**Batch sputtering system for small wafer lines**

**Who needs it, and why**
- Sensor and hybrid-circuit labs that coat small lots of wafers and change film material from run to run.
- They want one free-standing machine, run by one operator, that coats wafers with thin films in vacuum.

**Each run**
- At least six 100 mm wafers.
- Metals and insulators: three target materials, and a cleaning etch of the wafers, all in one pump-down.
- Film within ±10 % across a wafer.
- Target-to-wafer distance adjustable from 30 to 65 mm under vacuum.
- RF power of at least 1 kW at 13.56 MHz.
- Base pressure 5e-6 mbar or better, with no oil vapour near the wafers.

**Loading and safety**
- Power-operated opening, with 200 mm of clear hand room above the chamber's rim.
- If power or air fails, nothing raised may fall and the high-vacuum pump must be shut off.
- A stop button at the front. Any cover that comes off without tools cuts the power to motors, RF and DC.

**Where it stands**
- Clean room; floor space 1800 wide × 1100 deep, site hoses excluded.
- 2300 mm headroom with the chamber open.
- At most 800 kg, moved by a truck with forks 120 wide and 40 thick.

**What it connects to**
- 208 V three-phase, 32 A.
- Water at 22 °C and 3 bar, 10 l/min; air at 5.5 bar; argon and nitrogen.
- The site's roughing pump, on a KF40 flange at the rear.
- Operator's instruments on 19 inch panels (EIA-310), so that labs can exchange them.

**Making it**
- 20 a year.
- The maker builds vacuum equipment, with its own sheet-metal, welding and machine shops.
- No press tools or injection moulds at this volume. Large panels don't fit the tumbling barrel.

---

**Three targets set the chamber**

I start from the wafer. A stock target of 203.2 mm overlaps a 100 mm wafer by 52 mm all round. Three targets and an etch station share a circle at 90 degrees. Each target's clamp ring is 252 across, so at a radius of 178 neighbouring rings would touch. I take 180, which leaves 2.6 mm between them. The shields round the targets then reach a radius of 298, and a chamber bore of 634 takes them and a removable skirt.

The targets face down. Facing up or sideways they would drop fewer flakes on the wafers, but every wafer would need a clip, which shadows the film. Here eight wafers lie loose in pockets on a turning pallet. I accept the flakes, and make skirts, shields and shutter removable for blasting.

Insulators need RF. I add a 1 kW DC supply for metals. One shutter disc with a single opening uncovers one station at a time and shields the others.

The chamber is a 5 mm rolled wall in 304L between two turned flanges. Air loads it with only 0.1 × 322 / 5 = 6.4 MPa. The flat top plate works harder. A solid 25 mm plate of this size would see about 21 MPa, and the three 186 mm holes take half of the circle they lie on, so I reckon with double that and will measure the sag.

**Opening it**

The head carries targets, shutter and matching network, and the hoist has to lift 1900 N. A rear hinge is the obvious lid. But the head stands 458 mm above its joint, and tipped back it would make the machine about 1330 deep, against 1100 allowed. So the head rises straight up on one post at the chamber's right rear, which leaves the front open to the operator.

The post stands 400 mm from the chamber's axis, so it carries 1900 × 0.4 = 760 N m. With 72.9 outside and 59 inside, its section modulus is 21,700 mm³ and the stress 35 MPa. Stiffness matters more: with the head up, I work out about 2 mm of sag at the far rim from the post's bending alone. Peelable shims under the arm are set so that the plate lands flat.

An air cylinder would lift faster, but would need a lock against falling. I use a Tr24x3 screw. Its lead angle of 2.4 degrees locks it even when greased, and the motor has a spring-applied brake as well. At 24 % efficiency, 8 N m gives 2π × 8 × 0.24 / 0.003 = 4000 N, twice the need.

Under vacuum, air presses the head down with 0.34 m² × 1 bar = 34 kN. None of that may reach the screw. The post therefore only stands on the nut. After landing, the nut runs on about 4 mm before its switch stops it, and the column's slot lets it sink 7.5 mm.

**Pumping without oil**

A diffusion pump could send oil back to the wafers. I choose a 1500 l/s cryopump and accept that it must be regenerated, with a purge valve and a branch off the roughing line.

The main valve's disc sits on the base plate inside the chamber, and a cylinder below pulls it shut. Vent the chamber, and air adds 2.1 kN to the seal; a disc closing from below would be pushed open by the same force. A spring seats the disc without air. Lifted 50 mm, it opens π × 150 × 50 = 23,600 mm², more than the 17,700 mm² of the 150 bore. The cylinder takes the place straight below, so a drum leads sideways and the pump hangs 196 mm beside the valve.

**The table is live**

To etch, the table must carry RF while it turns, rises and is cooled. Its stem is two tubes: an earthed one, 50 across, running in seals and a bronze bush, and inside it a live one that also carries water. The cable brings √(1250/50) = 5 A. The table draws far more, an estimated 23 A, so its tuner rides at the stem's foot and keeps that current in a short loop, inside an earthed can.

A Tr12x3 screw lifts the carriage, and a spring-applied brake on its motor holds it. Two rods guide it with 0.3 mm of play, so that they don't fight the stem's bush. Between its stops the target distance runs from 24 to 74 mm.

The main matching network sits on the top plate, joined to the cathodes by silvered copper straps. In the console it would need a long run at high current. Water passes the three cathodes and the generator in series, and the table has its own circuit, each at 4 l/min. At 1250 W the cathodes' water warms by 4.5 K.

**Console**

Three 19 inch bays side by side, 510 apart, fit 1800 and keep the console's controls below the worktop's edge. One tall rack would take floor beside the chamber. The frame is welded 50 × 50 × 3 tube, with channels underneath for the forks. Panels are laser-cut and folded, so they need no tools of their own. Their edges are brushed, since the barrel can't take them. The worktop is routed MDF.

Most vacuum parts are turned, milled and welded 304L. The head's front, with its flat face, sloping chin and laps for the covers, would be many welded pieces, so I have it cast in A356; a pattern is tooling that 20 a year can bear. The cryopump, gauges, cylinders, motors, generator modules, instruments, seals and targets are bought.

**Order of assembly**

Frame and worktop come first, then base plate, valve drum and pump, then table, chamber wall and hoist. The head is built on the bench, lowered over the post, clamped and shimmed. The head's covers, services, panels and generator follow, then the console's covers.

**Check against the brief**

- Wafers: eight, met. Three materials and an etch in one pump-down: met.
- Film within ±10 %: missed in batch running. With the table turning, I estimate the film at a wafer's edge at 0.70 of the peak. With a wafer standing under the target I estimate 1.06 of the centre, which would pass. Both are to be tested. Batches need a second shutter, its opening shaped to trim the peak, since that shape would spoil the film on a standing wafer; its outline has to be worked out for the target distance used, and it costs film rate.
- Distance: 24 to 74 mm, met.
- RF: the generator is rated 1250 W, met.
- Base pressure: to be tested. No oil vapour: met by the cryopump itself; if the site's roughing pump is oil-sealed, what comes back from it is to be tested.
- Hand room: 244 mm under the shutter's screw heads, met. The rim is 1302 above the floor, which is high for a short operator: a step has to be designed, and isn't in the model yet.
- Power or air failure: met for what is raised; the head's screw locks. The pump's valves are shut by springs, but the main valve's gives only 0.6 kN where its ring's squeeze takes 2.1, and without air a warming pump's gas would lift the disc at about 0.28 bar. A stronger spring or an air reserve has to be worked out before release. The table's screw has a steeper lead angle, 5.2 degrees, and may not hold when greased. The table's 350 N turn it with 350 × 0.003 / 2π = 0.17 N m at most, and the brake under its motor holds 1 N m.
- Stop button and covers: met for RF, DC and all motors. Both pull-off front covers have switches in the stop loop. The cold head's motor runs from the cryopump's compressor, which has supplies of its own, so a socket at the rear gives the compressor a 24 V run signal only while the loop is closed. I order it with an input for that signal. A long stop costs a regeneration.
- Size: about 1630 × 990, and 2060 high when open, met for the machine itself. The cryopump's compressor stands apart, on supplies of its own that aren't counted below. The brief grants neither the place nor the supplies, so both stay open until the buyer answers.
- Clean room: not shown. I need the room's class from the buyer, and must measure the dust and oil mist from fans, belt and pilot valves; the valves' exhaust may need a filter.
- Mass: estimated at 650 to 690 kg, to be weighed.
- Forks: channels 147 wide inside, with 52 mm between floor and web and 48 mm under the front covers' lower edge, met with 8 mm to spare; the truck must spread its forks to 860 between centres, which I have yet to ask the buyer.
- Supply: generator 12 A, DC 6 A and about 2 A for the rest, met. Water: 8 of the 10 l/min, met for the amount; the pressure drop through cathodes and generator is still to be set against the 3 bar. Air, argon and nitrogen: met, with inlets at the rear; at 5.5 bar the main valve shuts with 4.7 kN, and its ring takes 2.1.
- Rear KF40: met. 19 inch panels: met in the console's three bays and for the head's panel. Openings of 448 would be 2 less than the standard's 450, and holes set to suit each instrument would shut out a standard 3U panel, whose holes are 57.15 apart; so each bay is 450 wide and has the standard's holes. The head's panel is a 4U one, screwed on from the front through holes 101.6 apart. Missed for the generator's front, which is 425 wide and has fixings of its own: a standard panel needs a wider case, and its place on the worktop, with the hoses and cables behind it, has to be worked out.
- No press tools or injection moulds: met.

Two weak spots remain. Only short hoses part the cathodes from each other, so DC work needs water of at least 50 kΩ cm. The brief doesn't promise that: the buyer must confirm it, or the machine needs a deionised circuit. And the table tuner and hoist nut are special orders.

The model that follows lacks the second shutter, the generator's wider case, the operator's step, and the main valve's stronger spring or air reserve. I hold back its release until they are in.

design.py (build123d, millimetres) builds the pieces and their assembly, and ends with product, the parts list, where each made piece names the folder of its shop programs. Its other words: bodies: what moves as one, the first standing still; joins: how the copies of a body hold; joints: a tree, each at 0 in the pose drawn; stops: copies that meet at the end of a range; couples: gears, screws, belts and cables; followers: pushed along until they touch; order: each copy with the way it comes from, and how far; show: about six seconds of the product at work; yearly: how many are made in a year; spec: the ratings, loads, sizes and flows of such a product; drives: what moves each axis; tools: tool points with their payload; harnesses: wires and cables with their ends, holds and runs, cut to length. Part 1 of 10:

FILE: design.py
"""Batch RF sputtering system on a console: three targets over a turning, lifting table."""
import functools
import math
from contextlib import contextmanager

from build123d import *


# ---------------------------------------------------------------- sizes: console
TOP_W, TOP_D, TOP_T, TOP_Z = 1610, 815, 25, 1016
TUBE, TUBE_WALL, TUBE_R = 50, 3, 4
FRAME_X, FRAME_FRONT, FRAME_REAR = 780, -120, 800
FRAME_LOW, KNEE_TOP, FRAME_TOP = 55, 607.5, 971
BROW_Y = 10  # front face of the rail over the fascia
SILL_TOP, LINTEL_LOW = FRAME_LOW + TUBE, FRAME_TOP - TUBE
FLOOR_T = 6
FLOOR_TOP = SILL_TOP + FLOOR_T
END_X, MULLION_X = FRAME_X - TUBE / 2, 255
BEARER_X = (-621, -100)  # rails under the base plate
SHEET = 1.5
EDGE_BREAK = 0.3  # on the cut edges that a hand meets
SIDE_DEPTH = 24
SIDE_OUTLINE = [(-152, 48), (812, 48), (812, 968), (-18, 968), (-152, 626)]
SIDE_SCREWS = [(-20, 80), (720, 80), (90, 946), (720, 946)]
COVER_FACE, COVER_LOW, COVER_SEAM, COVER_GAP = -149.5, 48, 269, 2
GRIP_LOW, RECESS_LOW, RECESS_END = 571, 551, 535
MAGNET_D, MAGNET_T = 13, 4.5
MAGNET_X = (-700, 200, 340, 700)
UTILITY_X, UTILITY_Z = (-728, 228), (107, 361)
UTILITY_SCREWS = [(x, z) for x in (-705, 205) for z in (135, 335)]
MIDDLE_SCREWS = [(-250, 378), (-250, 896)]  # the wide rear cover's, in tabs on the utility panel and the upper rail
REAR_SCREWS = {"wide": [(x, z) for x in (-705, 205) for z in (392, 885)] + MIDDLE_SCREWS, "narrow": [(x, z) for x in (305, 705) for z in (135, 885)]}
WATER_INLETS = [(x, z) for x in (-120, -218) for z in (290, 205)]  # head in and out, table in and out
AIR_INLETS, ARGON_INLET = [(-25, 290), (-315, 205), (-412, 290)], (-315, 290)  # air, purge, vent
HELIUM_PORTS, COLD_HEAD_PORT, MAINS_PORT, COMPRESSOR_PORT = [(187, 275), (187, 190)], (-610, 205), (-680, 215), (85, 215)
BUNDLE_HOLE, GENERATOR_HOLE, COAX_HOLE, GAUGE_HOLE = (-50, 724), (640, 690), (-688, 560), (-706, 455)  # ways through the worktop
WATER_HOLE, TABLE_FLOW_Y, FORK_X = (669, 490), 590, 430  # the generator's hoses, and the table's flow switch on the left fork channel
BUNDLE_D, BUNDLE_ANCHOR, COAX_ANCHOR = 25, (300, 724, 815), (-688, 270, 795)  # fixed ends of the hanging loops
COVER_SWITCH_Z, FLOOR_EARTH, HOSE_ANCHOR = 515, (400, 440), (-145, 789, 795)
HOSE_RAIL_Y, HOSE_RAIL_Z = 796, 421  # keeps the fixed hoses behind the hanging loop
LACING_H, LACING_T, LACING_SCREWS = 345, 3, [(14, 0), (28, 0)]
LACING_SLOTS = [LACING_H - 6 - 16 * k for k in range(14)]  # from the free end
CHAMBER_EARTH, STAY_EARTH = (-52, 460), (-58, 590)  # a strap from under the base plate to the column stay
FOOT_AT = [(x, y) for x in (-END_X, END_X) for y in (20, 660)]

# ---------------------------------------------------------------- sizes: rack bays (EIA-310, 19 inch)
SLOPE, BAY_Y, BAY_Z, BAY_PITCH = 21, -26.5, 896, 510
RACK_W, RACK_U, RACK_HOLES, PANEL_T = 482.6, 44.45, 465, 3
BAY_OPENING, FASCIA_T, FASCIA_UP, FASCIA_DOWN = 450, 5, 78, 303
CHASSIS_SCREW_X, CHASSIS_DEPTH, CHASSIS_T = 206, 150, 3  # depth and sheet

# ---------------------------------------------------------------- sizes: chamber (angles run from the front toward the right)
CX, CY = -336, 381
PLATE_D, WALL_D, WALL_T, FLANGE_T = 686, 644, 5, 19
BASE_LOW, BASE_TOP, LID_LOW, LID_TOP = 1018, 1044, 1302, 1327
MAIN_SEAL = (652, 6)
BASE_POSTS = [(BEARER_X[0] - CX, y) for y in (-100, 100)] + [(BEARER_X[1] - CX, y) for y in (-170, 170)]
CLAMP_ANGLES = (57, 177, 297)
PORT_STEP, UPPER_PORT_Z, LOWER_PORT_Z, LARGE_PORT_Z = 22.5, 1232, 1119, 1222
SMALL_PORTS = [(k * PORT_STEP, UPPER_PORT_Z) for k in (-3, -2, -1, 1, 2, 3)] + [(angle, LOWER_PORT_Z) for angle in (-45, 45, 100)]
LARGE_PORTS = [(0, LARGE_PORT_Z), (90, LARGE_PORT_Z)]
SMALL_PORT_R, LARGE_PORT_R = 377, 367
GAUGE_ANGLE, GAUGE_R, GAUGE_PORT_Z, GAUGE_FLANGE_Z, GAUGE_TOP = -90, 404, 1205, 1285, 1585
# ConFlat: outside, thickness, bolts, thread, bolt circle, recess wall, knife tip, tube, bore
CF = {40: (70, 12.7, 6, 6, 58.7, 48.3, 41.9, 38.1, 34.9), 100: (152, 20, 16, 8, 130.3, 120.6, 115.3, 101.6, 97.6)}
CF_GAP, CF_SOCKET, CF_KNIFE, CF_FLOOR = 0.7, 5, 0.65, 1.2
PIPE_D, PIPE_BORE = CF[40][7:]

# ---------------------------------------------------------------- sizes: pumping, about the chamber's axis
PUMP_PORT, PUMP_BORE, PUMP_SEAL, RISER_D = (-75, 200), 150, (160, 5), 154
DRUM_D, DRUM_WALL, DRUM_Z, DRUM_X = 203.2, 4.8, 790, (-162, 232)
DRUM_PORT_X, PURGE_X = 190, 50
DRUM_GAUGE_AT = (-45, 0)
CRYO_X, CRYO_Z = 121, 620
THROTTLE_Z, THROTTLE_END = 668, 155
GLAND_LOW, MAIN_STROKE = 600, 50
ROUGH_PORT, ROUGH_VALVE_Z = (-212, 200), 760
VALVE_HALF, VALVE_OFFSET, VALVE_STROKE = 70, 50, 20
REGEN_Z, REGEN_PORT = 330, 125
OUTLET_Z, OUTLET_Y, ROUGHING_BEND = 215, 835, 80
VENT_PORT, PIRANI_PORT, INTERLOCK_PORT, AT_AIR_PORT = (-150, -190), (150, -190), (-60, -245), (60, -245)

# ---------------------------------------------------------------- sizes: table
TABLE_D, PALLET_TOP, PALLET_T, TABLE_T, TABLE_COVER_T = 520, 1206, 6, 12, 6
TABLE_RANGE = (-12.5, 37.5)
WAFER_D, WAFER_T, WAFERS = 100, 0.525, 8
STEM_D, STEM_LOW, STEM_TOP, CONDUCTOR_D, CONDUCTOR_LOW = 50, 770, 1160, 24, 670
CARRIAGE_TOP, CARRIAGE_T, YOKE_TOP, YOKE_T, CONTACT_TOP = 850, 24, 772, 12, 700
GUIDE_D, GUIDES = 20, [(-110, 0), (110, 0)]
GUIDE_PLAY, GUIDE_COLLAR, GUIDE_PILOT_D, GUIDE_PILOT = 0.3, 28, 20, 3  # the stem's bush centres the carriage, which floats on its rods by this play
LIFT_SCREW, LIFT_MOTOR_PILOT = (75, -75), (38.1, 1.6)  # NEMA 23
CONTACT_POSTS, CONTACT_POST_D, CONTACT_T, FINGER_LUG = [(-70, -50), (-70, 50)], 20, 10, (-30, 44)
TUNER_SENSE = (46, -86)  # where the bias lead leaves the tuner
TUNER_X, TUNER_Y, TUNER_H, TUNER_SCREW, TUNER_JACK, BUSHING_D = (-58, 30), (33, 66), 88, [(15, 50)], (46, -65), 14
MODULE, WHEEL_TEETH, PINION_TEETH, GEAR_LOW, WHEEL_FACE, BACKLASH = 2, 72, 18, 796, 14, 0.15
PINION_AT = (0, -MODULE * (WHEEL_TEETH + PINION_TEETH) / 2)

# ---------------------------------------------------------------- sizes: hoist
POST_ANGLE, POST_R, POST_D, POST_TOP = 130, 400, 73, 1746
COLUMN_D, COLUMN_BORE, COLUMN_LOW, COLUMN_TOP = 83, 77, 150, 1269
HOIST_TRAVEL, POST_LOW, HOIST_PIN_Z = 300, 470, 440
HOIST_SCREW_D, HOIST_LEAD, HOIST_SCREW_TOP = 24, 3, 800  # a lead angle of 2.4 degrees locks even when greased and running
BED_TOP, THRUST_TOP, BELT_LOW, BELT_CENTRES, PULLEY_D = 117, 190, 80, 140, 50
SLEEVE_D, SLEEVE_LOW, SLEEVE_TOP, EAR_LOW = 86, 1353, 1642, 1484
EAR_BOLTS = (1496, 1556, 1616)
ARM_HALF, ARM_FROM, ARM_TO, ARM_TOP, ARM_T = 67, 258, 372, 1630, 5
ARM_BOLTS, ARM_SHIM_T = [(u, v) for u in (276, 322) for v in (-40, 40)], 1

# ---------------------------------------------------------------- sizes: head
HEAD_R, HEAD_TOP, HEAD_SHEET = 327, 1658, 2
FACE_Y, FACE_RECESS, CHIN_TOP, CHIN_SLOPE, FRONT_ANGLE = -213, 6, 1446, 30, 53.5
HEAD_PANEL_Z, HEAD_PANEL_H = 1561, 177  # 4 units
COVER_SPLIT_Z, COVER_SCREW_Z = 1508, (1374, 1491, 1523, 1640)
AIR_HOLE_D = 6
LAP_ANGLE, STAY_ANGLES = 55, (114, 147, 225)
RF_JACK, BLANK_PLUG, SIDE_KNOB = (76, 1620), (76, 1569), (62, 1474)
LEFT_JACKS = [(-60, 1523), (-69, 1523)]
COAX_TIE_Z, SENSE_SOCKET = 1390, (-124, 1570)
STATION_R, TARGET_ANGLES = 180, (90, 180, 270)
TARGET_D, TARGET_T, BACKING_T, DARK_SPACE = 203.2, 6.35, 13, 2
CATHODE_PORT, CATHODE_D, CATHODE_LOW, CATHODE_SEAL = 186, 180, -40, (196, 4)
SHUTTER_D, SHUTTER_Z, SKIRT_R, SKIRT_H = 590, 1249, 300, 30
DECK_Z, DECK_T = 1440, 4
DECK_POSTS = [(-120, -125), (120, -125), (-160, 160), (160, 160)]
CAPACITOR_X, CAPACITOR_RISE, MOTOR_PLATE_Y, CAPACITOR_PLATE_Y = 115, 50, -70, 0
COIL_D, COIL_PITCH, COIL_TURNS, RF_W, RF_T = 80, 14, 5.5, 16, 1.5  # coil and straps

# ---------------------------------------------------------------- sizes: generator and power box
GEN_W, GEN_D, GEN_H, GEN_FOOT, GEN_HOOD = 428, 386, 216, 12, 8
GEN_X, GEN_Y = 574, 5
BOX_W, BOX_D, BOX_H, BOX_AT = 204, 334, 420, (540, 535)
BOX_T = 4  # a full diameter of thread for its M4 screws
ISOLATOR_AT, ISOLATOR_DEPTH = (0, 360), 58

# ---------------------------------------------------------------- finishes and materials
GREY, CREAM, IVORY, BEIGE, WHITE = "#43474b paint", "#ddd6c0 paint", "#e2dfd2 paint", "#dad1ae paint", "#e9e8e4 paint"
BLACK, STEEL, ALU, CHROME = "black plastic", "stainless steel", "aluminium", "chrome"
S235, DC01, SS304, AL5052, AL6061 = "mild steel S235", "steel DC01", "stainless steel 304L", "aluminium 5052-H32", "aluminium 6061-T6"
BRONZE, C45, GEAR_STEEL = "bronze CuSn12", "steel C45", "alloy steel 42CrMo4"
CLEAR = {3: 3.4, 4: 4.5, 5: 5.5, 6: 6.6, 8: 9, 10: 11, 12: 13.5}  # clearance holes
PITCH = {3: 0.5, 4: 0.7, 5: 0.8, 6: 1, 8: 1.25, 10: 1.5, 12: 1.75, 16: 2}
RUNNING, PRESSED, PRESSED_LARGE = 0.06, 0.05, 0.08  # what a shaft is under its hole, and over it at up to 30 across and above
LUG_T = 1  # a ring lug under an earth screw
HOUSED = 0.02  # what a bearing's seat is under its ring: N7
DOVETAILS = {3: (6.3, 55, 3), 5: (9, 60, 4), 6: (9.5, 66, 5)}  # by the O-ring's cord: floor, flank angle, the cutter's neck

# ---------------------------------------------------------------- features
ADD, CUT = Mode.ADD, Mode.SUBTRACT
CENTRE = [(0, 0)]


def level(axis, at):
    """The sketch plane square to an axis: (y, z), (x, z) or (x, y) lie in it."""
    return {"x": Plane.YZ.offset(at), "y": Plane.XZ.offset(-at), "z": Plane.XY.offset(at)}[axis]


def push(sketch, start, end, axis="z", mode=ADD, place=None):
    """Extrudes a sketch along an axis from start to end; place turns and shifts the feature."""
    place = place or Location()
    way = Vector(*(float(axis == a) for a in "xyz"))
    extrude(place * level(axis, start).location * sketch, amount=end - start, dir=(place * Pos(way)).position - place.position, mode=mode)


def rod(d, start, end, at=CENTRE, axis="z", mode=ADD, place=None, bore=0):
    with BuildSketch() as sketch:
        with Locations(*at):
            Circle(d / 2)
            if bore:
                Circle(bore / 2, mode=CUT)
    push(sketch.sketch, start, end, axis, mode, place)


def drill(d, start, end, at=CENTRE, axis="z", place=None):
    rod(d, start, end, at, axis, CUT, place)


def pad(w, h, start, end, at=CENTRE, axis="z", r=0, mode=ADD, place=None):
    with BuildSketch() as sketch:
        with Locations(*at):
            RectangleRounded(w, h, r) if r else Rectangle(w, h)
    push(sketch.sketch, start, end, axis, mode, place)


def window(w, h, start, end, at=CENTRE, axis="z", r=0, place=None):
    pad(w, h, start, end, at, axis, r, CUT, place)


def slot(length, width, start, end, at=CENTRE, axis="z", turn=0, mode=CUT):
    with BuildSketch() as sketch:
        with Locations(*at):
            SlotOverall(length, width, rotation=turn)
    push(sketch.sketch, start, end, axis, mode)


def block(xs, ys, zs, r=0, mode=ADD):
    pad(xs[1] - xs[0], ys[1] - ys[0], *zs, [(sum(xs) / 2, sum(ys) / 2)], r=r, mode=mode)


def hexagon(flats, start, end, at=CENTRE, axis="z", mode=ADD):
    with BuildSketch() as sketch:
        with Locations(*at):
            RegularPolygon(flats / 2, 6, major_radius=False)
    push(sketch.sketch, start, end, axis, mode)


def prism(outline, start, end, axis="z", r=0, mode=ADD, place=None):
    with BuildSketch() as sketch:
        Polygon(*outline, align=None)
        if r:
            fillet(sketch.vertices(), r)
    push(sketch.sketch, start, end, axis, mode, place)


def turned(*profile, mode=ADD):
    """Revolves an outline of (diameter, z) about z."""
    with BuildSketch(Plane.XZ) as sketch:
        Polygon(*[(d / 2, z) for d, z in profile], align=None)
    revolve(sketch.sketch, Axis.Z, mode=mode)


def countersink(m, face, at=CENTRE, place=None):
    """A 90 degree seat for an ISO 10642 head, sunk down from a face."""
    with Locations(*[(place or Location()) * Pos(x, y, face - 0.31 * m) for x, y in at]):
        Cone(m / 2, 1.12 * m, 0.62 * m, mode=CUT)


def folded(path, t, start, end, axis="z", place=None):
    """A sheet section along its middle line, bent with an inside radius of one thickness."""
    points = [Vector(*p) for p in path]
    ways = [(b - a).normalized() for a, b in zip(points, points[1:])]
    left, right, bends = [], [], []
    for point, a, b in zip(points, [ways[0], *ways], [*ways, ways[-1]]):
        out = Vector(-a.Y - b.Y, a.X + b.X) * (t / 2 / (1 + a.dot(b)))
        left.append(point + out)
        right.append(point - out)
        if abs(turn := a.cross(b).Z) > 1e-6:
            bends += [(point + out, t if turn > 0 else 2 * t), (point - out, 2 * t if turn > 0 else t)]
    with BuildSketch() as sketch:
        Polygon(*right, *left[::-1], align=None)
        for corner, radius in bends:
            fillet(sketch.vertices().sort_by_distance(corner)[0], radius)
    push(sketch.sketch, start, end, axis, place=place)


def pan(outline, depth, t):
    """A sheet on z = 0 with a flange folded up at each side of its anticlockwise outline; the corners stay open."""
    points = [Vector(*p) for p in outline]
    ways = [(b - a).normalized() for a, b in zip(points, points[1:] + points[:1])]
    flat = [p + Vector(-a.Y - b.Y, a.X + b.X) * (2 * t / (1 + a.dot(b))) for p, a, b in zip(points, ways[-1:] + ways, ways)]
    prism(flat, 0, t)
    for a, b, way in zip(flat, flat[1:] + flat[:1], ways):
        edge = Pos(a) * Rot(0, 0, math.degrees(math.atan2(way.Y, way.X)))
        folded([(t, t / 2), (-1.5 * t, t / 2), (-1.5 * t, depth)], t, t / 2, (b - a).length - t / 2, "x", edge)


def cut_edges(sheet):
    """Where a cover's outline, slots and air holes meet its two faces. Screws and fittings fill the other holes."""
    beside = {}
    for face in sheet.faces():
        for edge in face.edges():
            beside.setdefault(edge, []).append(face)
    holes = {faces[0] for faces in beside.values() if len(faces) == 1 and not math.isclose(2 * faces[0].radius, AIR_HOLE_D)}
    square = lambda at, a, b: abs(a.normal_at(at).dot(b.normal_at(at))) < 0.05
    t = 2 * sheet.volume / sheet.area
    across = lambda edge: edge.geom_type == GeomType.LINE and edge.length < 1.2 * t
    return [edge for edge, faces in beside.items() if len(faces) == 2 and holes.isdisjoint(faces) and square(edge @ 0.5, *faces) and not across(edge)]


def rim_edges(panel):
    """The rounded rims of a flat panel and of its vent slots, on both faces. Instruments fill its holes and square cut-outs."""
    rounded = lambda wire: {edge.geom_type for edge in wire.edges()} == {GeomType.LINE, GeomType.CIRCLE}
    return [edge for face in panel.faces().filter_by(Axis.Z) for wire in filter(rounded, face.wires()) for edge in wire.edges()]


def brushed(as_cut, edges=cut_edges):
    """A sheet whose cut edges are broken after the laser and the brake."""
    @functools.wraps(as_cut)
    def make():
        with BuildPart() as p:
            add(as_cut())
            chamfer(edges(p.part), EDGE_BREAK)
        return p.part
    make.as_cut = as_cut
    return make


def rim_brushed(as_cut):
    return brushed(as_cut, rim_edges)


def polar(r, angle):
    """A place round the chamber's axis: 0 degrees is the front, 90 the right."""
    return r * math.sin(math.radians(angle)), -r * math.cos(math.radians(angle))


def curved(r, t, first, last, start, end, mode=ADD):
    """A rolled wall of outside radius r from one angle to another."""
    with BuildSketch() as sketch:
        with BuildLine():
            for radius in (r, r - t):
                ThreePointArc(*[polar(radius, a) for a in (first, (first + last) / 2, last)])
            for a in (first, last):
                Line(polar(r, a), polar(r - t, a))
        make_face()
    push(sketch.sketch, start, end, mode=mode)


def bent_tube(points, d, bore, radius):
    with BuildLine() as path:
        FilletPolyline(*points, radius=radius)
    with BuildSketch(Plane(points[0], z_dir=Vector(points[1]) - Vector(points[0]))) as section:
        Circle(d / 2)
        if bore:
            Circle(bore / 2, mode=CUT)
    sweep(section.sketch, path.wire())


def ring_of(circle, n, start=0, about=(0, 0)):
    turns = [math.radians(start + 360 * k / n) for k in range(n)]
    return [(about[0] + circle / 2 * math.cos(a), about[1] + circle / 2 * math.sin(a)) for a in turns]


def corners(w, h=None, about=(0, 0)):
    return [(about[0] + i * w / 2, about[1] + j * (h or w) / 2) for i in (-1, 1) for j in (-1, 1)]


def about(centre, points):
    return [(centre[0] + x, centre[1] + y) for x, y in points]


def squeezed(cord):
    """The depth of an O-ring's groove: 23% squeeze."""
    return round(0.77 * cord, 1)


def groove_width(cord):
    return round(1.35 * cord, 1)


def face_groove(bore, cord, face, into=-1, at=CENTRE):
    """The ring hugs the groove's inner wall."""
    rod(bore + 2 * groove_width(cord), *sorted((face, face + into * squeezed(cord))), at, mode=CUT, bore=bore)


def dovetail_groove(bore, cord, into=-1, entry=True):
    """Keeps its O-ring when the joint opens; the face is z = 0. entry: the hole that lets the cutter in."""
    (floor, angle, _), middle, depth = DOVETAILS[cord], bore + cord, into * squeezed(cord)
    mouth = floor - 2 * squeezed(cord) / math.tan(math.radians(angle))
    turned((middle - mouth, 0), (middle + mouth, 0), (middle + floor, depth), (middle - floor, depth), mode=CUT)
    if entry:
        drill(floor + 0.1, *sorted((0, depth)), [(middle / 2, 0)])


def stud(m, shoulder, tip, pitch=None):
    """The outline of a male thread from its shoulder on: relief, thread and chamfer."""
    pitch, way = pitch or PITCH[m], math.copysign(1, tip - shoulder)
    root, relief = round(m - 1.4 * pitch, 1), way * math.ceil(1.6 * pitch)
    return [(root, shoulder), (root, shoulder + relief), (m, shoulder + relief), (m, tip - way * (m - root) / 2), (root, tip)]


def spanner_flats(across, start, end):
    window(10, 2 * across, start, end, [(side * (across / 2 + 5), 0) for side in (-1, 1)])


def unpressed(bore, seat):
    """A bush's bore and outside as turned: pressing it in closes the bore to size."""
    tight = PRESSED_LARGE if seat > 30 else PRESSED
    return bore + round(0.7 * tight, 2), seat + tight


def plain_bush(bore, seat, length):
    """Pressed in with its upper end first."""
    free, d = unpressed(bore, seat)
    with BuildPart() as p:
        turned((bore + 1, 0), (d, 0), (d, length - 1.5), (seat - 0.8, length), (bore + 1, length), (free, length - 0.5), (free, 0.5))
    return p.part


def shaft_groove(shaft, cord, z):
    drill(shaft + 2 * round(0.85 * cord, 1), z - 0.5 * cord, z + 0.8 * cord)


def spur(teeth, start, end):
    """Involute teeth of 20 degrees; one tooth lies on +x."""
    pitch = MODULE * teeth / 2
    base, root, tip = pitch * math.cos(math.radians(20)), pitch - 1.25 * MODULE, pitch + MODULE
    involute = lambda r: math.sqrt(max(r * r / base / base - 1, 0)) - math.acos(min(base / r, 1))
    half = lambda r: (math.pi * MODULE / 2 - BACKLASH / 2) / (2 * pitch) + involute(pitch) - involute(r)
    spot = lambda r, k, side: (r * math.cos(a := 2 * math.pi * k / teeth + side * half(r)), r * math.sin(a))
    foot = max(base, root)
    with BuildSketch() as sketch:
        edges = []
        for k in range(teeth):
            for side in (-1, 1):
                edges.append(Edge.make_three_point_arc(*[spot(r, k, side) for r in (foot, (foot + tip) / 2, tip)]))
                if foot > root:
                    edges.append(Edge.make_line(spot(root, k, side), spot(foot, k, side)))
            edges += [Edge.make_line(spot(tip, k, -1), spot(tip, k, 1)), Edge.make_line(spot(root, k, 1), spot(root, k + 1, -1))]
        add(Face(Wire.combine(edges)[0]))
    push(sketch.sketch, start, end)


# ---------------------------------------------------------------- parts list and order of assembly
PIECES, PLACES, BODIES, JOINS, ORDER = {}, {}, {"frame": []}, [], []
JOINTS, DRIVES, COUPLES, FOLLOWERS, STOPS, MATES = [], [], [], [], [], []
BENCH, CARRIER = [ORDER], ["frame"]
UP, DOWN, FRONT, REAR, LEFT, RIGHT = (0, 0, 1), (0, 0, -1), (0, -1, 0), (0, 1, 0), (-1, 0, 0), (1, 0, 0)
OUTSIDE, BEHIND = 1, -1  # along a piece's own z
FLIP = Rot(180, 0, 0)


def listed(name, entry):
    def enter(make):
        make = functools.cache(make)
        make.piece, PIECES[name] = name, entry
        return make
    return enter


def made(name, material, finish, **more):
    return listed(name, {"folder": name.lower().replace(" ", "_"), "material": material, "finish": finish, **more})


def bought(name, sold_as, finish=None, grams=None, **more):
    return listed(name, {"bought": sold_as, **({"finish": finish} if finish else {}), **({"grams": grams} if grams else {}), **more})


def threads(d, start, end, at=CENTRE, male=False, pitch=None, axis="z"):
    point = lambda p, s: list(level(axis, s).from_local_coords(p))
    return [{"male": male, "d": d, "pitch": pitch or PITCH[d], "from": point(p, start), "to": point(p, end)} for p in at]


def spot_of(place, x=0, y=0, z=0):
    return [round(v, 4) + 0.0 for v in (place * Pos(x, y, z)).position]


def way_of(place, x=0, y=0, z=1):
    return [round(v, 6) + 0.0 for v in (place * Pos(x, y, z)).position - place.position]


def placed(place, points):
    return [tuple(spot_of(place, *at)[:2]) for at in points]


def spread(place, points, z=0, turn=None):
    return [place * Pos(x, y, z) * (turn or Location()) for x, y in points]


def copy_of(make, place, body=None):
    PLACES.setdefault(make.piece, []).append(place)
    name = f"{make.piece}-{len(PLACES[make.piece])}"
    BODIES.setdefault(body or CARRIER[-1], []).append(name)
    return name


def join(name, **joins):
    for kind, others in joins.items():
        JOINS.extend([name, other, kind] for other in ([others] if isinstance(others, str) else others))


def step(names, way, travel):
    """way: the side that the pieces come from, or a list of moves from their place outward."""
    BENCH[-1].append({"put": names, **({"path": way} if isinstance(way[0], (list, tuple)) else {"from": list(way), "travel": travel})})


def fit(make, places, way=OUTSIDE, travel=60, body=None, **joins):
    """Puts one copy, or a list of them, into the product as the next step, and gives its name or their names."""
    sides, names = {}, []
    for place in places if isinstance(places, list) else [places]:
        names.append(copy_of(make, place, body))
        sides.setdefault(tuple(way_of(place, z=way) if isinstance(way, int) else way), []).append(names[-1])
        join(names[-1], **joins)
    for side, group in sides.items():
        step(group, side, travel)
    return names if isinstance(places, list) else names[0]


def fit_unit(parts, place, way=OUTSIDE, travel=60):
    """Puts the parts of one bought unit in together; a part that moves is given with its body."""
    names = [copy_of(part[0], place, part[1]) if isinstance(part, tuple) else copy_of(part, place) for part in parts]
    step(names, way_of(place, z=way) if isinstance(way, int) else way, travel)
    return names


@contextmanager
def built_aside(name, way, travel=60):
    BENCH.append([])
    yield
    steps = BENCH.pop()
    BENCH[-1].append({"group": name, "steps": steps})
    step(["@" + name], way, travel)


@contextmanager
def carried_by(body):
    CARRIER.append(body)
    yield
    CARRIER.pop()


def joint(name, kind, place, span=None, on=None, moves=None, **more):
    """A joint along the z of a place; the body that it moves has its name unless another is given."""
    JOINTS.append({"name": name, "type": kind, "on": on or CARRIER[-1], "moves": moves or name, "at": spot_of(place), "axis": way_of(place), **({"range": list(span)} if span else {}), **more})


# ---------------------------------------------------------------- standard parts
SCREWS = {"Pan": "ISO7045", "Cap": "ISO4762", "Hex": "ISO4017", "Flat": "ISO10642", "Set": "ISO4026"}
PAN_HEAD = {3: (5.6, 2.4), 4: (8, 3.1), 4.2: (8, 3.5), 5: (9.5, 3.7), 6: (12, 4.6)}
CAP_HEAD = {3: (5.5, 2.5), 4: (7, 3), 5: (8.5, 4), 6: (10, 5), 8: (13, 6), 10: (16, 8), 12: (18, 10)}
HEX_HEAD = {6: (10, 4), 8: (13, 5.3), 10: (16, 6.4), 12: (18, 7.5)}
SCREW_VENT = 1.2


def pan_head(m):
    d, h = PAN_HEAD[m]
    turned((0, 0), (d, 0), (d, 0.45 * h), (0.85 * d, 0.8 * h), (0.6 * d, h), (0, h))
    window(0.5 * d, 0.12 * d, h / 2, h)
    window(0.12 * d, 0.5 * d, h / 2, h)


@functools.cache
def screw(kind, m, length):
    @bought(f"{kind} screw M{m}x{length}", f"{SCREWS[kind]} M{m}x{length}", STEEL, material="stainless steel 304")
    def make_screw():
        with BuildPart() as p:
            turned((0, 0), (m, 0), (m, 0.5 - length), (m - 1, -length), (0, -length))
            if kind == "Pan":
                pan_head(m)
            elif kind == "Cap":
                rod(CAP_HEAD[m][0], 0, m)
                hexagon(CAP_HEAD[m][1], 0.45 * m, m, mode=CUT)
            elif kind == "Hex":
                hexagon(HEX_HEAD[m][0], 0, HEX_HEAD[m][1])
            else:
                if kind == "Flat":
                    turned((0, 0), (2.24 * m, 0), (m, -0.62 * m), (0, -0.62 * m))
                hexagon(m / 2, -0.45 * m, 0, mode=CUT)
        return p.part
    return make_screw


@bought("Vented screw", "vented vacuum screw M4x12, pan head as ISO 7045, bore 1.2", STEEL, material="stainless steel 304", threads=threads(4, 0, -12, male=True))
def make_vented_screw():
    """Its bore lets the air out of a blind hole in the vacuum."""
    with BuildPart() as p:
        add(screw("Pan", 4, 12)())
        drill(SCREW_VENT, -12, PAN_HEAD[4][1])
    return p.part


def vented(places):
    return fit(make_vented_screw, places, travel=13)


def bolt(kind, m, length, places, body=None, way=OUTSIDE, travel=None):
    return fit(screw(kind, m, length), places, way, travel or length + 1, body)


def bolt_singly(kind, m, length, places, **how):
    for place in places:
        bolt(kind, m, length, place, **how)


@functools.cache
def o_ring(bore, cord):
    @bought(f"O-ring {bore}x{cord}", f"ORING {bore}x{cord}", "black rubber", material="rubber FKM")
    def make_o_ring():
        with BuildPart() as p:
            Torus((bore + cord) / 2, cord / 2)
        return p.part
    return make_o_ring


def face_seal(bore, cord, face, body=None, **joins):
    """An O-ring in the groove of a face; the place's z points out of that face."""
    return fit(o_ring(bore, cord), face * Pos(0, 0, -squeezed(cord) / 2), travel=8, body=body, **joins)


def shaft_seal(bore, cord, place):
    BENCH[-1].append({"put": [copy_of(o_ring(bore, cord), place)], "in_place": "opened"})  # an endless ring, folded into its groove in the bore


BEARINGS = {6001: (12, 28, 8), 6009: (45, 75, 16), 6204: (20, 47, 14)}


@functools.cache
def bearing_ring(number, which):
    @bought(f"Bearing {number} {which} ring", f"BEARING {number}")
    def make_bearing_ring():
        bore, outside, width = BEARINGS[number]
        race = bore + 0.32 * (outside - bore)
        with BuildPart() as p:
            rod(race, 0, width, bore=bore) if which == "inner" else rod(outside, 0, width, bore=race + 0.4)
        return p.part
    return make_bearing_ring


def bearing(number, place, seat, turns_with, way=OUTSIDE, travel=20):
    outer, inner = fit_unit([bearing_ring(number, "outer"), (bearing_ring(number, "inner"), turns_with)], place, way, travel)
    join(outer, press=seat)
    return inner


@bought("Nylon washer M5", "NYLON M5", "white plastic")
def make_nylon_washer():
    with BuildPart() as p:
        rod(10, 0, 1, bore=5.3)
    return p.part


@bought("Nut M4", "ISO4032 M4")
def make_nut_m4():
    with BuildPart() as p:
        hexagon(7, 0, 3.2)
        drill(4, 0, 3.2)
    return p.part


@bought("Grease nipple", "straight grease nipple M5, short thread", "zinc steel", 2, threads=threads(5, 0, -3, male=True))
def make_grease_nipple():
    with BuildPart() as p:
        turned((2, -3), (5, -3), (5, 4), (4, 5.5), (6.5, 7.5), (5.5, 10), (0, 10), (0, 7), (2, 7))
        hexagon(7, 0, 3)
        drill(2, -3, 3)
    return p.part


def lock_nut(m, d, face, height):
    """Its narrow face lies on z = 0."""
    with BuildPart() as p:
        turned((m, 0), (face, 0), (d, 2), (d, height), (m, height))
        for angle in range(0, 360, 90):
            window(5, 5, 0, height, [(d / 2, 0)], place=Rot(0, 0, angle))
    return p.part


SENSOR_L, LIMIT_SCREWS = 50, [(-10, -50), (10, -50)]
LIMIT_STROKE, LIMIT_PRESSED, LIMIT_TRIP = 6, 3.5, 2


# Places that several modules share. Each FACING turns a piece's z to that side, with its y up.
FACING = {FRONT: Rot(90, 0, 0), REAR: Rot(0, 0, 180) * Rot(90, 0, 0), RIGHT: Rot(0, 0, 90) * Rot(90, 0, 0), LEFT: Rot(0, 0, -90) * Rot(90, 0, 0)}
POST_X, POST_Y = (c + p for c, p in zip((CX, CY), polar(POST_R, POST_ANGLE)))
BAYS = Pos(0, BAY_Y, BAY_Z) * Rot(90 - SLOPE, 0, 0)  # top edge of the rack panels, z out of their faces


def on_axis(z, at=(0, 0)):
    return Pos(CX + at[0], CY + at[1], z)


def radial(angle, r, z):
    """A place on a round wall, z outward."""
    return Rot(0, 0, angle) * Pos(0, -r, z) * FACING[FRONT]


# ================================================================ console
SILL_SPAN = FRAME_REAR - FRAME_FRONT - 2 * TUBE
LINTEL_SPAN = FRAME_REAR - BROW_Y - 2 * TUBE
SILL_Y, LINTEL_Y = (FRAME_FRONT + FRAME_REAR) / 2, (BROW_Y + FRAME_REAR) / 2
BATTEN_W, BATTEN_H, BATTEN_WALL = 40, TOP_Z - TOP_T - FRAME_TOP, 2
EDGE_BATTEN_X = (LINTEL_SPAN / 2 + 5, FRAME_X - LINTEL_SPAN / 2)  # middles of the battens on the front and the rear rail
TOP_SCREWS = [(side * (END_X - BATTEN_W / 2 - 25), y) for side in (-1, 1) for y in (130, 400, 680)]
BOSS_L, POST_SHANK = 23.5, 24.5
HOIST_FOOT_BOLTS, HOIST_FOOT_T = ring_of(108, 4, 45), 14
HOIST_MOTOR_BOLTS = ring_of(104, 4, 45)
BELT_GUARD_SCREWS, MOTOR_HOOD_SCREWS = [(60, -52), (60, 52)], [(86, -68), (86, 68)]


def box_tube(length, axis, w=TUBE, h=TUBE, wall=TUBE_WALL):
    pad(w, h, -length / 2, length / 2, axis=axis, r=TUBE_R)
    window(w - 2 * wall, h - 2 * wall, -length / 2, length / 2, axis=axis, r=TUBE_R - wall)


@made("Long rail", S235, GREY)
def make_long_rail():
    with BuildPart() as p:
        box_tube(2 * FRAME_X, "x")
    return p.part


@made("Knee rail", S235, GREY)
def make_knee_rail():
    with BuildPart() as p:
        box_tube(2 * FRAME_X, "x")
        drill(5, -TUBE / 2, 0, [(x, 0) for x in MAGNET_X], "y")
    return p.part


@made("Sill rail", S235, GREY)
def make_sill_rail():
    with BuildPart() as p:
        box_tube(SILL_SPAN, "y")
    return p.part


@made("Top rail", S235, GREY)
def make_top_rail():
    with BuildPart() as p:
        box_tube(LINTEL_SPAN, "y")
    return p.part


@made("Chamber bearer", S235, GREY)
def make_chamber_bearer():
    with BuildPart() as p:
        box_tube(LINTEL_SPAN, "y")
        drill(POST_SHANK + 0.5, -TUBE / 2, TUBE / 2, [(0, CY + y - LINTEL_Y) for _, y in BASE_POSTS])
    return p.part


@made("Rear post", S235, GREY)
def make_rear_post():
    with BuildPart() as p:
        box_tube(LINTEL_LOW - SILL_TOP, "z")
        drill(4, -TUBE / 2, 0, [(HOSE_RAIL_Y - FRAME_REAR + TUBE / 2 - u, HOSE_RAIL_Z - (SILL_TOP + LINTEL_LOW) / 2) for u, _ in LACING_SCREWS], "x")  # M4
    return p.part


@made("Front post", S235, GREY)
def make_front_post():
    """The one behind the seam of the front covers carries an interlock switch on either side."""
    middle = (SILL_TOP + KNEE_TOP - TUBE) / 2
    with BuildPart() as p:
        box_tube(KNEE_TOP - TUBE - SILL_TOP, "z")
        drill(4, -TUBE, TUBE, [(COVER_FACE + SHEET - back - FRAME_FRONT - TUBE / 2, COVER_SWITCH_Z + up - middle) for up, back in LIMIT_SCREWS], "x")
    return p.part


@made("Worktop batten", S235, GREY)
def make_worktop_batten():
    """Three lie on the top rails, and two on each long rail, where they carry the narrow strips before and behind the chamber."""
    with BuildPart() as p:
        box_tube(LINTEL_SPAN, "y", BATTEN_W, BATTEN_H, BATTEN_WALL)
    return p.part


def fascia_back(z):
    """The y of the fascia's inner face at a height."""
    slope = math.radians(SLOPE)
    return BAY_Y + (z - BAY_Z) * math.tan(slope) + (PANEL_T + FASCIA_T) / math.cos(slope)


@made("Fascia rib", S235, GREY)
def make_fascia_rib():
    """Carries the top front rail on the knee rail, behind the fascia"""
    heel, rise = 30, LINTEL_LOW - KNEE_TOP
    with BuildPart() as p:
        prism([(FRAME_FRONT + 20, 0), (FRAME_FRONT + 60, 0), (BROW_Y + TUBE, rise), (fascia_back(LINTEL_LOW), rise), (fascia_back(KNEE_TOP + heel), heel)], -4, 4, "x")
    return p.part


# Rack panels, bay by bay: first unit, units high, depths of the screws below the bay's top edge
RACK_ROWS = {"blank": (0, 1, (6.35, 38.1)), "timer": (1, 3, (82.55, 139.7)), "pump": (1, 3, (82.55, 139.7)), "power": (1, 3, (82.55, 139.7)), "low": (4, 2, (184.15, 260.35))}
BAY_PANELS = {-1: ("blank", "timer", "low"), 0: ("blank", "pump", "low"), 1: ("blank", "power", "low")}


def rack_screws(row, x=0):
    return [(x + side * RACK_HOLES / 2, -s) for side in (-1, 1) for s in RACK_ROWS[row][2]]


@made("Fascia", S235, GREY)
def make_fascia():
    with BuildPart() as p:
        block((-FRAME_X, FRAME_X), (-FASCIA_DOWN, FASCIA_UP), (-FASCIA_T, 0))
        window(BAY_OPENING, 6 * RACK_U - 6, -FASCIA_T, 0, [(bay * BAY_PITCH, -3 * RACK_U) for bay in BAY_PANELS], r=2)
        drill(5, -FASCIA_T, 0, [at for bay, rows in BAY_PANELS.items() for row in rows for at in rack_screws(row, bay * BAY_PITCH)])
    return p.part


@made("Fork channel", S235, GREY)
@brushed
def make_fork_channel():
    length = FRAME_REAR - FRAME_FRONT
    with BuildPart() as p:
        folded([(-75, -48), (-75, -1.5), (75, -1.5), (75, -48)], 3, -length / 2, length / 2, "y")
        drill(5, -3, 0, placed(Pos(FORK_X, -SILL_Y) * TABLE_FLOW, FLOW_SWITCH_SCREWS))
    return p.part


@made("Foot boss", S235, GREY)
def make_foot_boss():
    with BuildPart() as p:
        rod(36, -30, 0, bore=16)
    return p.part


@bought("Levelling foot", "levelling foot M16, pad 60", "zinc steel", 260, threads=threads(16, 18, 50, male=True))
def make_levelling_foot():
    with BuildPart() as p:
        turned((0, 0), (60, 0), (60, 5), (30, 10), (16, 10), (16, 50), (0, 50))
        hexagon(24, 10, 18)
    return p.part


@made("Panel boss", S235, GREY)
def make_panel_boss():
    with BuildPart() as p:
        rod(16, 0, BOSS_L, bore=5)
    return p.part


@made("Cover tab", S235, GREY)
def make_cover_tab():
    with BuildPart() as p:
        block((-25, 15), (-18, 18), (-6, 0))
        drill(5, -6, 0)
    return p.part


@made("Worktop lug", S235, GREY)
def make_worktop_lug():
    with BuildPart() as p:
        block((-25, 15), (-18, 18), (-3, 0))
        drill(CLEAR[5], -3, 0)
    return p.part


@made("Base plate post", S235, GREY)
def make_base_plate_post():
    """Its shank goes right through the bearer, so that the screw doesn't crush the tube"""
    top = BASE_LOW - FRAME_TOP
    with BuildPart() as p:
        turned((CLEAR[12], -TUBE), (POST_SHANK - 2, -TUBE), (POST_SHANK, 1 - TUBE), (POST_SHANK, 0), (36, 0), (36, top), (CLEAR[12], top))
    return p.part


BOX_SCREWS = corners(150, 260)
DC_SUPPLY_AT, DC_SUPPLY_SCREWS = (505, 140), corners(410, 300)


@made("Floor sheet", S235, GREY)
def make_floor_sheet():
    """Floor of the right bay, drawn about its middle."""
    x = (MULLION_X + END_X) / 2
    with BuildPart() as p:
        pad(END_X - MULLION_X, SILL_SPAN - 4, 0, FLOOR_T, r=3)
        drill(6, 0, FLOOR_T, [(at[0] + u - x, at[1] + v - SILL_Y) for at, holes in ((BOX_AT, BOX_SCREWS), (DC_SUPPLY_AT, DC_SUPPLY_SCREWS)) for u, v in holes])
        drill(5, 0, FLOOR_T, about((-x, -SILL_Y), [FLOOR_EARTH]))
        drill(8, 0, FLOOR_T, placed(Pos(-x, -SILL_Y) * BOX * Pos(*LACING_AT), LACING_SCREWS))  # room for the screws' tips
    return p.part


@made("Hoist bed", S235, GREY)
@rim_brushed
def make_hoist_bed():
    """Drawn about the hoist's axis"""
    t = BED_TOP - SILL_TOP
    with BuildPart() as p:
        block((BEARER_X[1] - POST_X, MULLION_X - POST_X - 4), (-85, 85), (0, t), r=5)
        drill(40, 0, t, [(0, 0), (BELT_CENTRES, 0)])
        drill(8, 0, t, HOIST_FOOT_BOLTS)
        drill(6, 0, t, about((BELT_CENTRES, 0), HOIST_MOTOR_BOLTS) + MOTOR_HOOD_SCREWS)
        drill(5, 0, t, BELT_GUARD_SCREWS)
    return p.part


@made("Column stay", S235, GREY)
def make_column_stay():
    """Steadies the hoist column under the worktop"""
    with BuildPart() as p:
        block((BEARER_X[1] - POST_X - 10, 90), (-62, FRAME_REAR - POST_Y - 12), (0, 12), r=5)
        window(100, 100, 0, 12, [(LINTEL_SPAN - FRAME_X - 45 - POST_X, FRAME_REAR - POST_Y)], r=5)  # room for the rear batten
        drill(COLUMN_D + 0.3, 0, 12)
        drill(56, 0, 12, about((-POST_X, -POST_Y), [BUNDLE_HOLE]))
        drill(5, 0, 12, about((-POST_X, -POST_Y), [STAY_EARTH]))
    return p.part


@made("Loop anchor", S235, GREY)
def make_loop_anchor():
    """A strap from the frame's underside, at z = 0, to the side of a hanging bundle; notches keep the tie from sliding off"""
    ties = sorted({at[2] - LINTEL_LOW for at in (BUNDLE_ANCHOR, COAX_ANCHOR, HOSE_ANCHOR)})
    with BuildPart() as p:
        folded([(60, -2), (2, -2), (2, ties[0] - 10)], 4, -10, 10, "y")
        drill(6, 0, 4, [(side * 10, z) for side in (-1, 1) for z in ties], "x")
    return p.part

TOP_HOLES = [(PLATE_D - 28, (CX, CY)), (COLUMN_D + 9, (POST_X, POST_Y)), (54, BUNDLE_HOLE), (54, COAX_HOLE), (44, GAUGE_HOLE), (44, WATER_HOLE)]
TOP_R, TOP_SLOT, TOP_PILOT = 2, (130, 36), (3, 18)


@made("Worktop", "MDF", "#e4e1de paint")
def make_worktop():
    with BuildPart() as p:
        block((-TOP_W / 2, TOP_W / 2), (0, TOP_D), (0, TOP_T), r=TOP_R)
        for d, at in TOP_HOLES:
            drill(d, 0, TOP_T, [at])
        slot(*TOP_SLOT, 0, TOP_T, [GENERATOR_HOLE])
        drill(TOP_PILOT[0], 0, TOP_PILOT[1], TOP_SCREWS)
    return p.part


@bought("Tapping screw 4.2x19", "TAPPING 4.2x19")
def make_tapping_screw():
    with BuildPart() as p:
        turned((0, 0), (4.2, 0), (4.2, -15.6), (0.8, -19), (0, -19))
        pan_head(4.2)
    return p.part


def side_panel(hand):
    """Outer face on z = 0, flanges toward the frame."""
    with BuildPart() as p:
        pan([(hand * y, z) for y, z in SIDE_OUTLINE][::hand], SIDE_DEPTH, SHEET)
        drill(CLEAR[5], 0, SHEET, [(hand * y, z) for y, z in SIDE_SCREWS])
    return p.part


@made("Left side panel", DC01, GREY)
@brushed
def make_left_side_panel():
    return side_panel(1)


@made("Right side panel", DC01, GREY)
@brushed
def make_right_side_panel():
    return side_panel(-1)


COVER_SPANS = {"wide": (1 - FRAME_X, COVER_SEAM - COVER_GAP / 2), "narrow": (COVER_SEAM + COVER_GAP / 2, FRAME_X - 1)}
RECESS_BACK = FRAME_FRONT - MAGNET_T - COVER_FACE  # inner face of the finger recess, behind the cover's face


def front_cover(which):
    half, m = (COVER_SPANS[which][1] - COVER_SPANS[which][0]) / 2, SHEET / 2
    with BuildPart() as p:
        folded([(22, m), (m, m), (m, RECESS_END - COVER_LOW), (RECESS_BACK - m, RECESS_LOW - COVER_LOW), (RECESS_BACK - m, KNEE_TOP - COVER_LOW)], SHEET, -half, half, "x")
    return p.part


def grip_rail(which):
    """The channel over the finger recess; its upper leg hangs the cover on the knee rail."""
    half, m = (COVER_SPANS[which][1] - COVER_SPANS[which][0]) / 2, SHEET / 2
    with BuildPart() as p:
        folded([(12, GRIP_LOW - KNEE_TOP + m), (m, GRIP_LOW - KNEE_TOP + m), (m, m), (45, m)], SHEET, -half, half, "x")
    return p.part


@made("Wide front cover", DC01, GREY)
@brushed
def make_wide_front_cover():
    return front_cover("wide")


@made("Narrow front cover", DC01, GREY)
@brushed
def make_narrow_front_cover():
    return front_cover("narrow")


@made("Wide grip rail", DC01, GREY)
@brushed
def make_wide_grip_rail():
    return grip_rail("wide")


@made("Narrow grip rail", DC01, GREY)
@brushed
def make_narrow_grip_rail():
    return grip_rail("narrow")


@bought("Cover magnet", "neodymium pot magnet 13 x 4.5 with M5 stud, 60 N", "zinc steel", 6, threads=threads(5, 0, -8, male=True))
def make_cover_magnet():
    """The cover's weight hangs on the knee rail; the magnets hold it in against its switch's plunger."""
    with BuildPart() as p:
        turned((0, -8), (5, -8), (5, 0), (MAGNET_D, 0), (MAGNET_D, MAGNET_T), (0, MAGNET_T))
    return p.part


def rear_cover(xs, zs, screws):
    """Laps over the frame's rear face, seen from behind; two rows of slots let the heat out"""
    with BuildPart() as p:
        block((-xs[1], -xs[0]), zs, (0, SHEET), r=4)
        drill(CLEAR[5], 0, SHEET, [(-x, z) for x, z in screws])
        slot(70, 6, 0, SHEET, [(-sum(xs) / 2 + 24 * k, z) for k in range(-6, 7) for z in (zs[0] + 110, zs[1] - 130)], turn=90)
    return p.part


@made("Wide rear cover", DC01, GREY)
@brushed
def make_wide_rear_cover():
    return rear_cover((10 - END_X, MULLION_X - 10), (UTILITY_Z[1] + 2, LINTEL_LOW + 15), REAR_SCREWS["wide"])


@made("Narrow rear cover", DC01, GREY)
@brushed
def make_narrow_rear_cover():
    """The isolator's shaft comes through it."""
    with BuildPart() as p:
        add(rear_cover((MULLION_X + 10, END_X - 10), (SILL_TOP - 15, LINTEL_LOW + 15), REAR_SCREWS["narrow"]))
        drill(10, 0, SHEET, about((-BOX_AT[0], FLOOR_TOP), [ISOLATOR_AT]))
    return p.part


@made("Utility panel", DC01, WHITE)
@brushed
def make_utility_panel():
    """Seen from behind."""
    with BuildPart() as p:
        block((-UTILITY_X[1], -UTILITY_X[0]), UTILITY_Z, (0, PANEL_T), r=2)
        drill(CLEAR[5], 0, PANEL_T, [(-x, z) for x, z in UTILITY_SCREWS])
        drill(14.5, 0, PANEL_T, [(-x, z) for x, z in WATER_INLETS + AIR_INLETS + [ARGON_INLET]])
        drill(38, 0, PANEL_T, [(-x, z) for x, z in HELIUM_PORTS + [MAINS_PORT]])
        drill(CLEAR[5], 0, PANEL_T, [(-MIDDLE_SCREWS[0][0], UTILITY_SCREWS[0][1])])  # a spare fixing hole
        drill(20.3, 0, PANEL_T, [(-x, z) for x, z in (COLD_HEAD_PORT, COMPRESSOR_PORT)])
        drill(58, 0, PANEL_T, [(-CX - ROUGH_PORT[0], OUTLET_Z)])  # passes the KF40 flange
    return p.part


def middle_tab(k):
    x, z = MIDDLE_SCREWS[k]
    return Pos(x, FRAME_REAR, z) * FACING[REAR] * Rot(0, 0, 90 - 180 * k)


def build_frame():
    """One MIG-welded, painted frame."""
    half = TUBE / 2
    front, rear, low, high = FRAME_FRONT + half, FRAME_REAR - half, FRAME_LOW + half, FRAME_TOP - half
    sills = fit(make_long_rail, [Pos(0, front, low)], UP)
    cross = dict(zip(xs := (-END_X, BEARER_X[1], MULLION_X, END_X), fit(make_sill_rail, [Pos(x, SILL_Y, low) for x in xs], UP, weld=sills)))
    sills.append(fit(make_long_rail, Pos(0, rear, low), REAR, weld=list(cross.values())))
    fit(make_fork_channel, [Pos(x, SILL_Y, FRAME_LOW) for x in (-FORK_X, FORK_X)], FRONT, 1000, weld=sills)
    for x, y in FOOT_AT:
        fit(make_foot_boss, Pos(x, y, FRAME_LOW), DOWN, 20, weld=cross[x])
    legs = [fit(make_front_post, Pos(x, front, (SILL_TOP + KNEE_TOP - TUBE) / 2), UP, weld=sills[0]) for x in (-END_X, -MULLION_X, MULLION_X, END_X)]
    knee = fit(make_knee_rail, Pos(0, front, KNEE_TOP - half), UP, weld=legs)
    posts = dict(zip(xs := (-END_X, MULLION_X, END_X), fit(make_rear_post, [Pos(x, rear, (SILL_TOP + LINTEL_LOW) / 2) for x in xs], UP, weld=sills[1])))
    ribs = fit(make_fascia_rib, [Pos(x, 0, KNEE_TOP) for x in (10 - FRAME_X, -MULLION_X, MULLION_X, FRAME_X - 10)], UP, weld=knee)
    lintels = [fit(make_long_rail, Pos(0, BROW_Y + half, high), UP, weld=ribs), fit(make_long_rail, Pos(0, rear, high), UP, weld=list(posts.values()))]
    tops = dict(zip(xs, fit(make_top_rail, [Pos(x, LINTEL_Y, high) for x in xs], UP, weld=lintels)))
    bearers = dict(zip(BEARER_X, fit(make_chamber_bearer, [Pos(x, LINTEL_Y, high) for x in BEARER_X], UP, weld=lintels)))
    fit(make_fascia, BAYS * Pos(0, 0, -PANEL_T), weld=ribs)
    battens = {x: fit(make_worktop_batten, Pos(x, LINTEL_Y, FRAME_TOP + BATTEN_H / 2), UP, weld=tops[x]) for x in xs}
    for lintel, x, y in zip(lintels, EDGE_BATTEN_X, (BROW_Y + half, rear)):
        fit(make_worktop_batten, spread(Pos(), [(-x, y), (x, y)], FRAME_TOP + BATTEN_H / 2, Rot(0, 0, 90)), UP, weld=lintel)  # stitch welds
    for x, y in TOP_SCREWS:
        fit(make_worktop_lug, Pos(x, y, TOP_Z - TOP_T) * Rot(0, 0, 180 * (x > 0)), weld=battens[math.copysign(END_X, x)])
    for x, y in BASE_POSTS:
        fit(make_base_plate_post, on_axis(FRAME_TOP, (x, y)), weld=bearers[x + CX])
    fit(make_column_stay, Pos(POST_X, POST_Y, FRAME_TOP), weld=[bearers[BEARER_X[1]], lintels[1]])
    fit(make_hoist_bed, Pos(POST_X, POST_Y, SILL_TOP), weld=[cross[BEARER_X[1]], cross[MULLION_X]])
    fit(make_floor_sheet, Pos((MULLION_X + END_X) / 2, SILL_Y, SILL_TOP), weld=[cross[MULLION_X], cross[END_X]])
    for side, way in ((-1, LEFT), (1, RIGHT)):
        for y, z in SIDE_SCREWS:
            fit(make_panel_boss, Pos(side * FRAME_X, y, z) * FACING[way], weld=(cross if z < KNEE_TOP else tops)[side * END_X])
    fit(make_panel_boss, [Pos(x, FRAME_FRONT, low) * FACING[FRONT] for x in MAGNET_X], weld=sills[0])
    fit(make_service_plate, SERVICE_PLATE, FRONT, weld=posts[MULLION_X])
    fit(make_loop_anchor, Pos(BUNDLE_ANCHOR[0], BUNDLE_ANCHOR[1] + BUNDLE_D / 2, LINTEL_LOW) * Rot(0, 0, 90), DOWN, weld=lintels[1])
    fit(make_loop_anchor, Pos(COAX_ANCHOR[0] - 8, COAX_ANCHOR[1], LINTEL_LOW) * Rot(0, 0, 180), DOWN, weld=tops[-END_X])
    fit(make_loop_anchor, Pos(HOSE_ANCHOR[0] - 6, HOSE_ANCHOR[1], LINTEL_LOW) * Rot(0, 0, 180), DOWN, weld=lintels[1])
    for x, z in UTILITY_SCREWS + REAR_SCREWS["wide"][:4] + REAR_SCREWS["narrow"]:
        post = min(posts, key=lambda at: abs(at - x))
        fit(make_cover_tab, Pos(x, FRAME_REAR, z) * FACING[REAR] * Rot(0, 0, 180 * (x > post)), weld=posts[post])
    fit(make_cover_tab, middle_tab(1), weld=lintels[1])
    fit(make_levelling_foot, [Pos(x, y, 0) for x, y in FOOT_AT], DOWN, 30)
    fit(make_cover_magnet, [Pos(x, y, z) * FACING[FRONT] for x in MAGNET_X for y, z in ((FRAME_FRONT, KNEE_TOP - half), (FRAME_FRONT - BOSS_L, low))])
    fit(make_worktop, Pos(0, 0, TOP_Z - TOP_T))
    fit(make_tapping_screw, spread(Pos(), TOP_SCREWS, TOP_Z - TOP_T - 3, FLIP), travel=120)


def cover_switch(side):
    return Pos(MULLION_X + side[0] * TUBE / 2, COVER_FACE + SHEET, COVER_SWITCH_Z) * FACING[side] * Rot(0, 0, 90 * side[0])
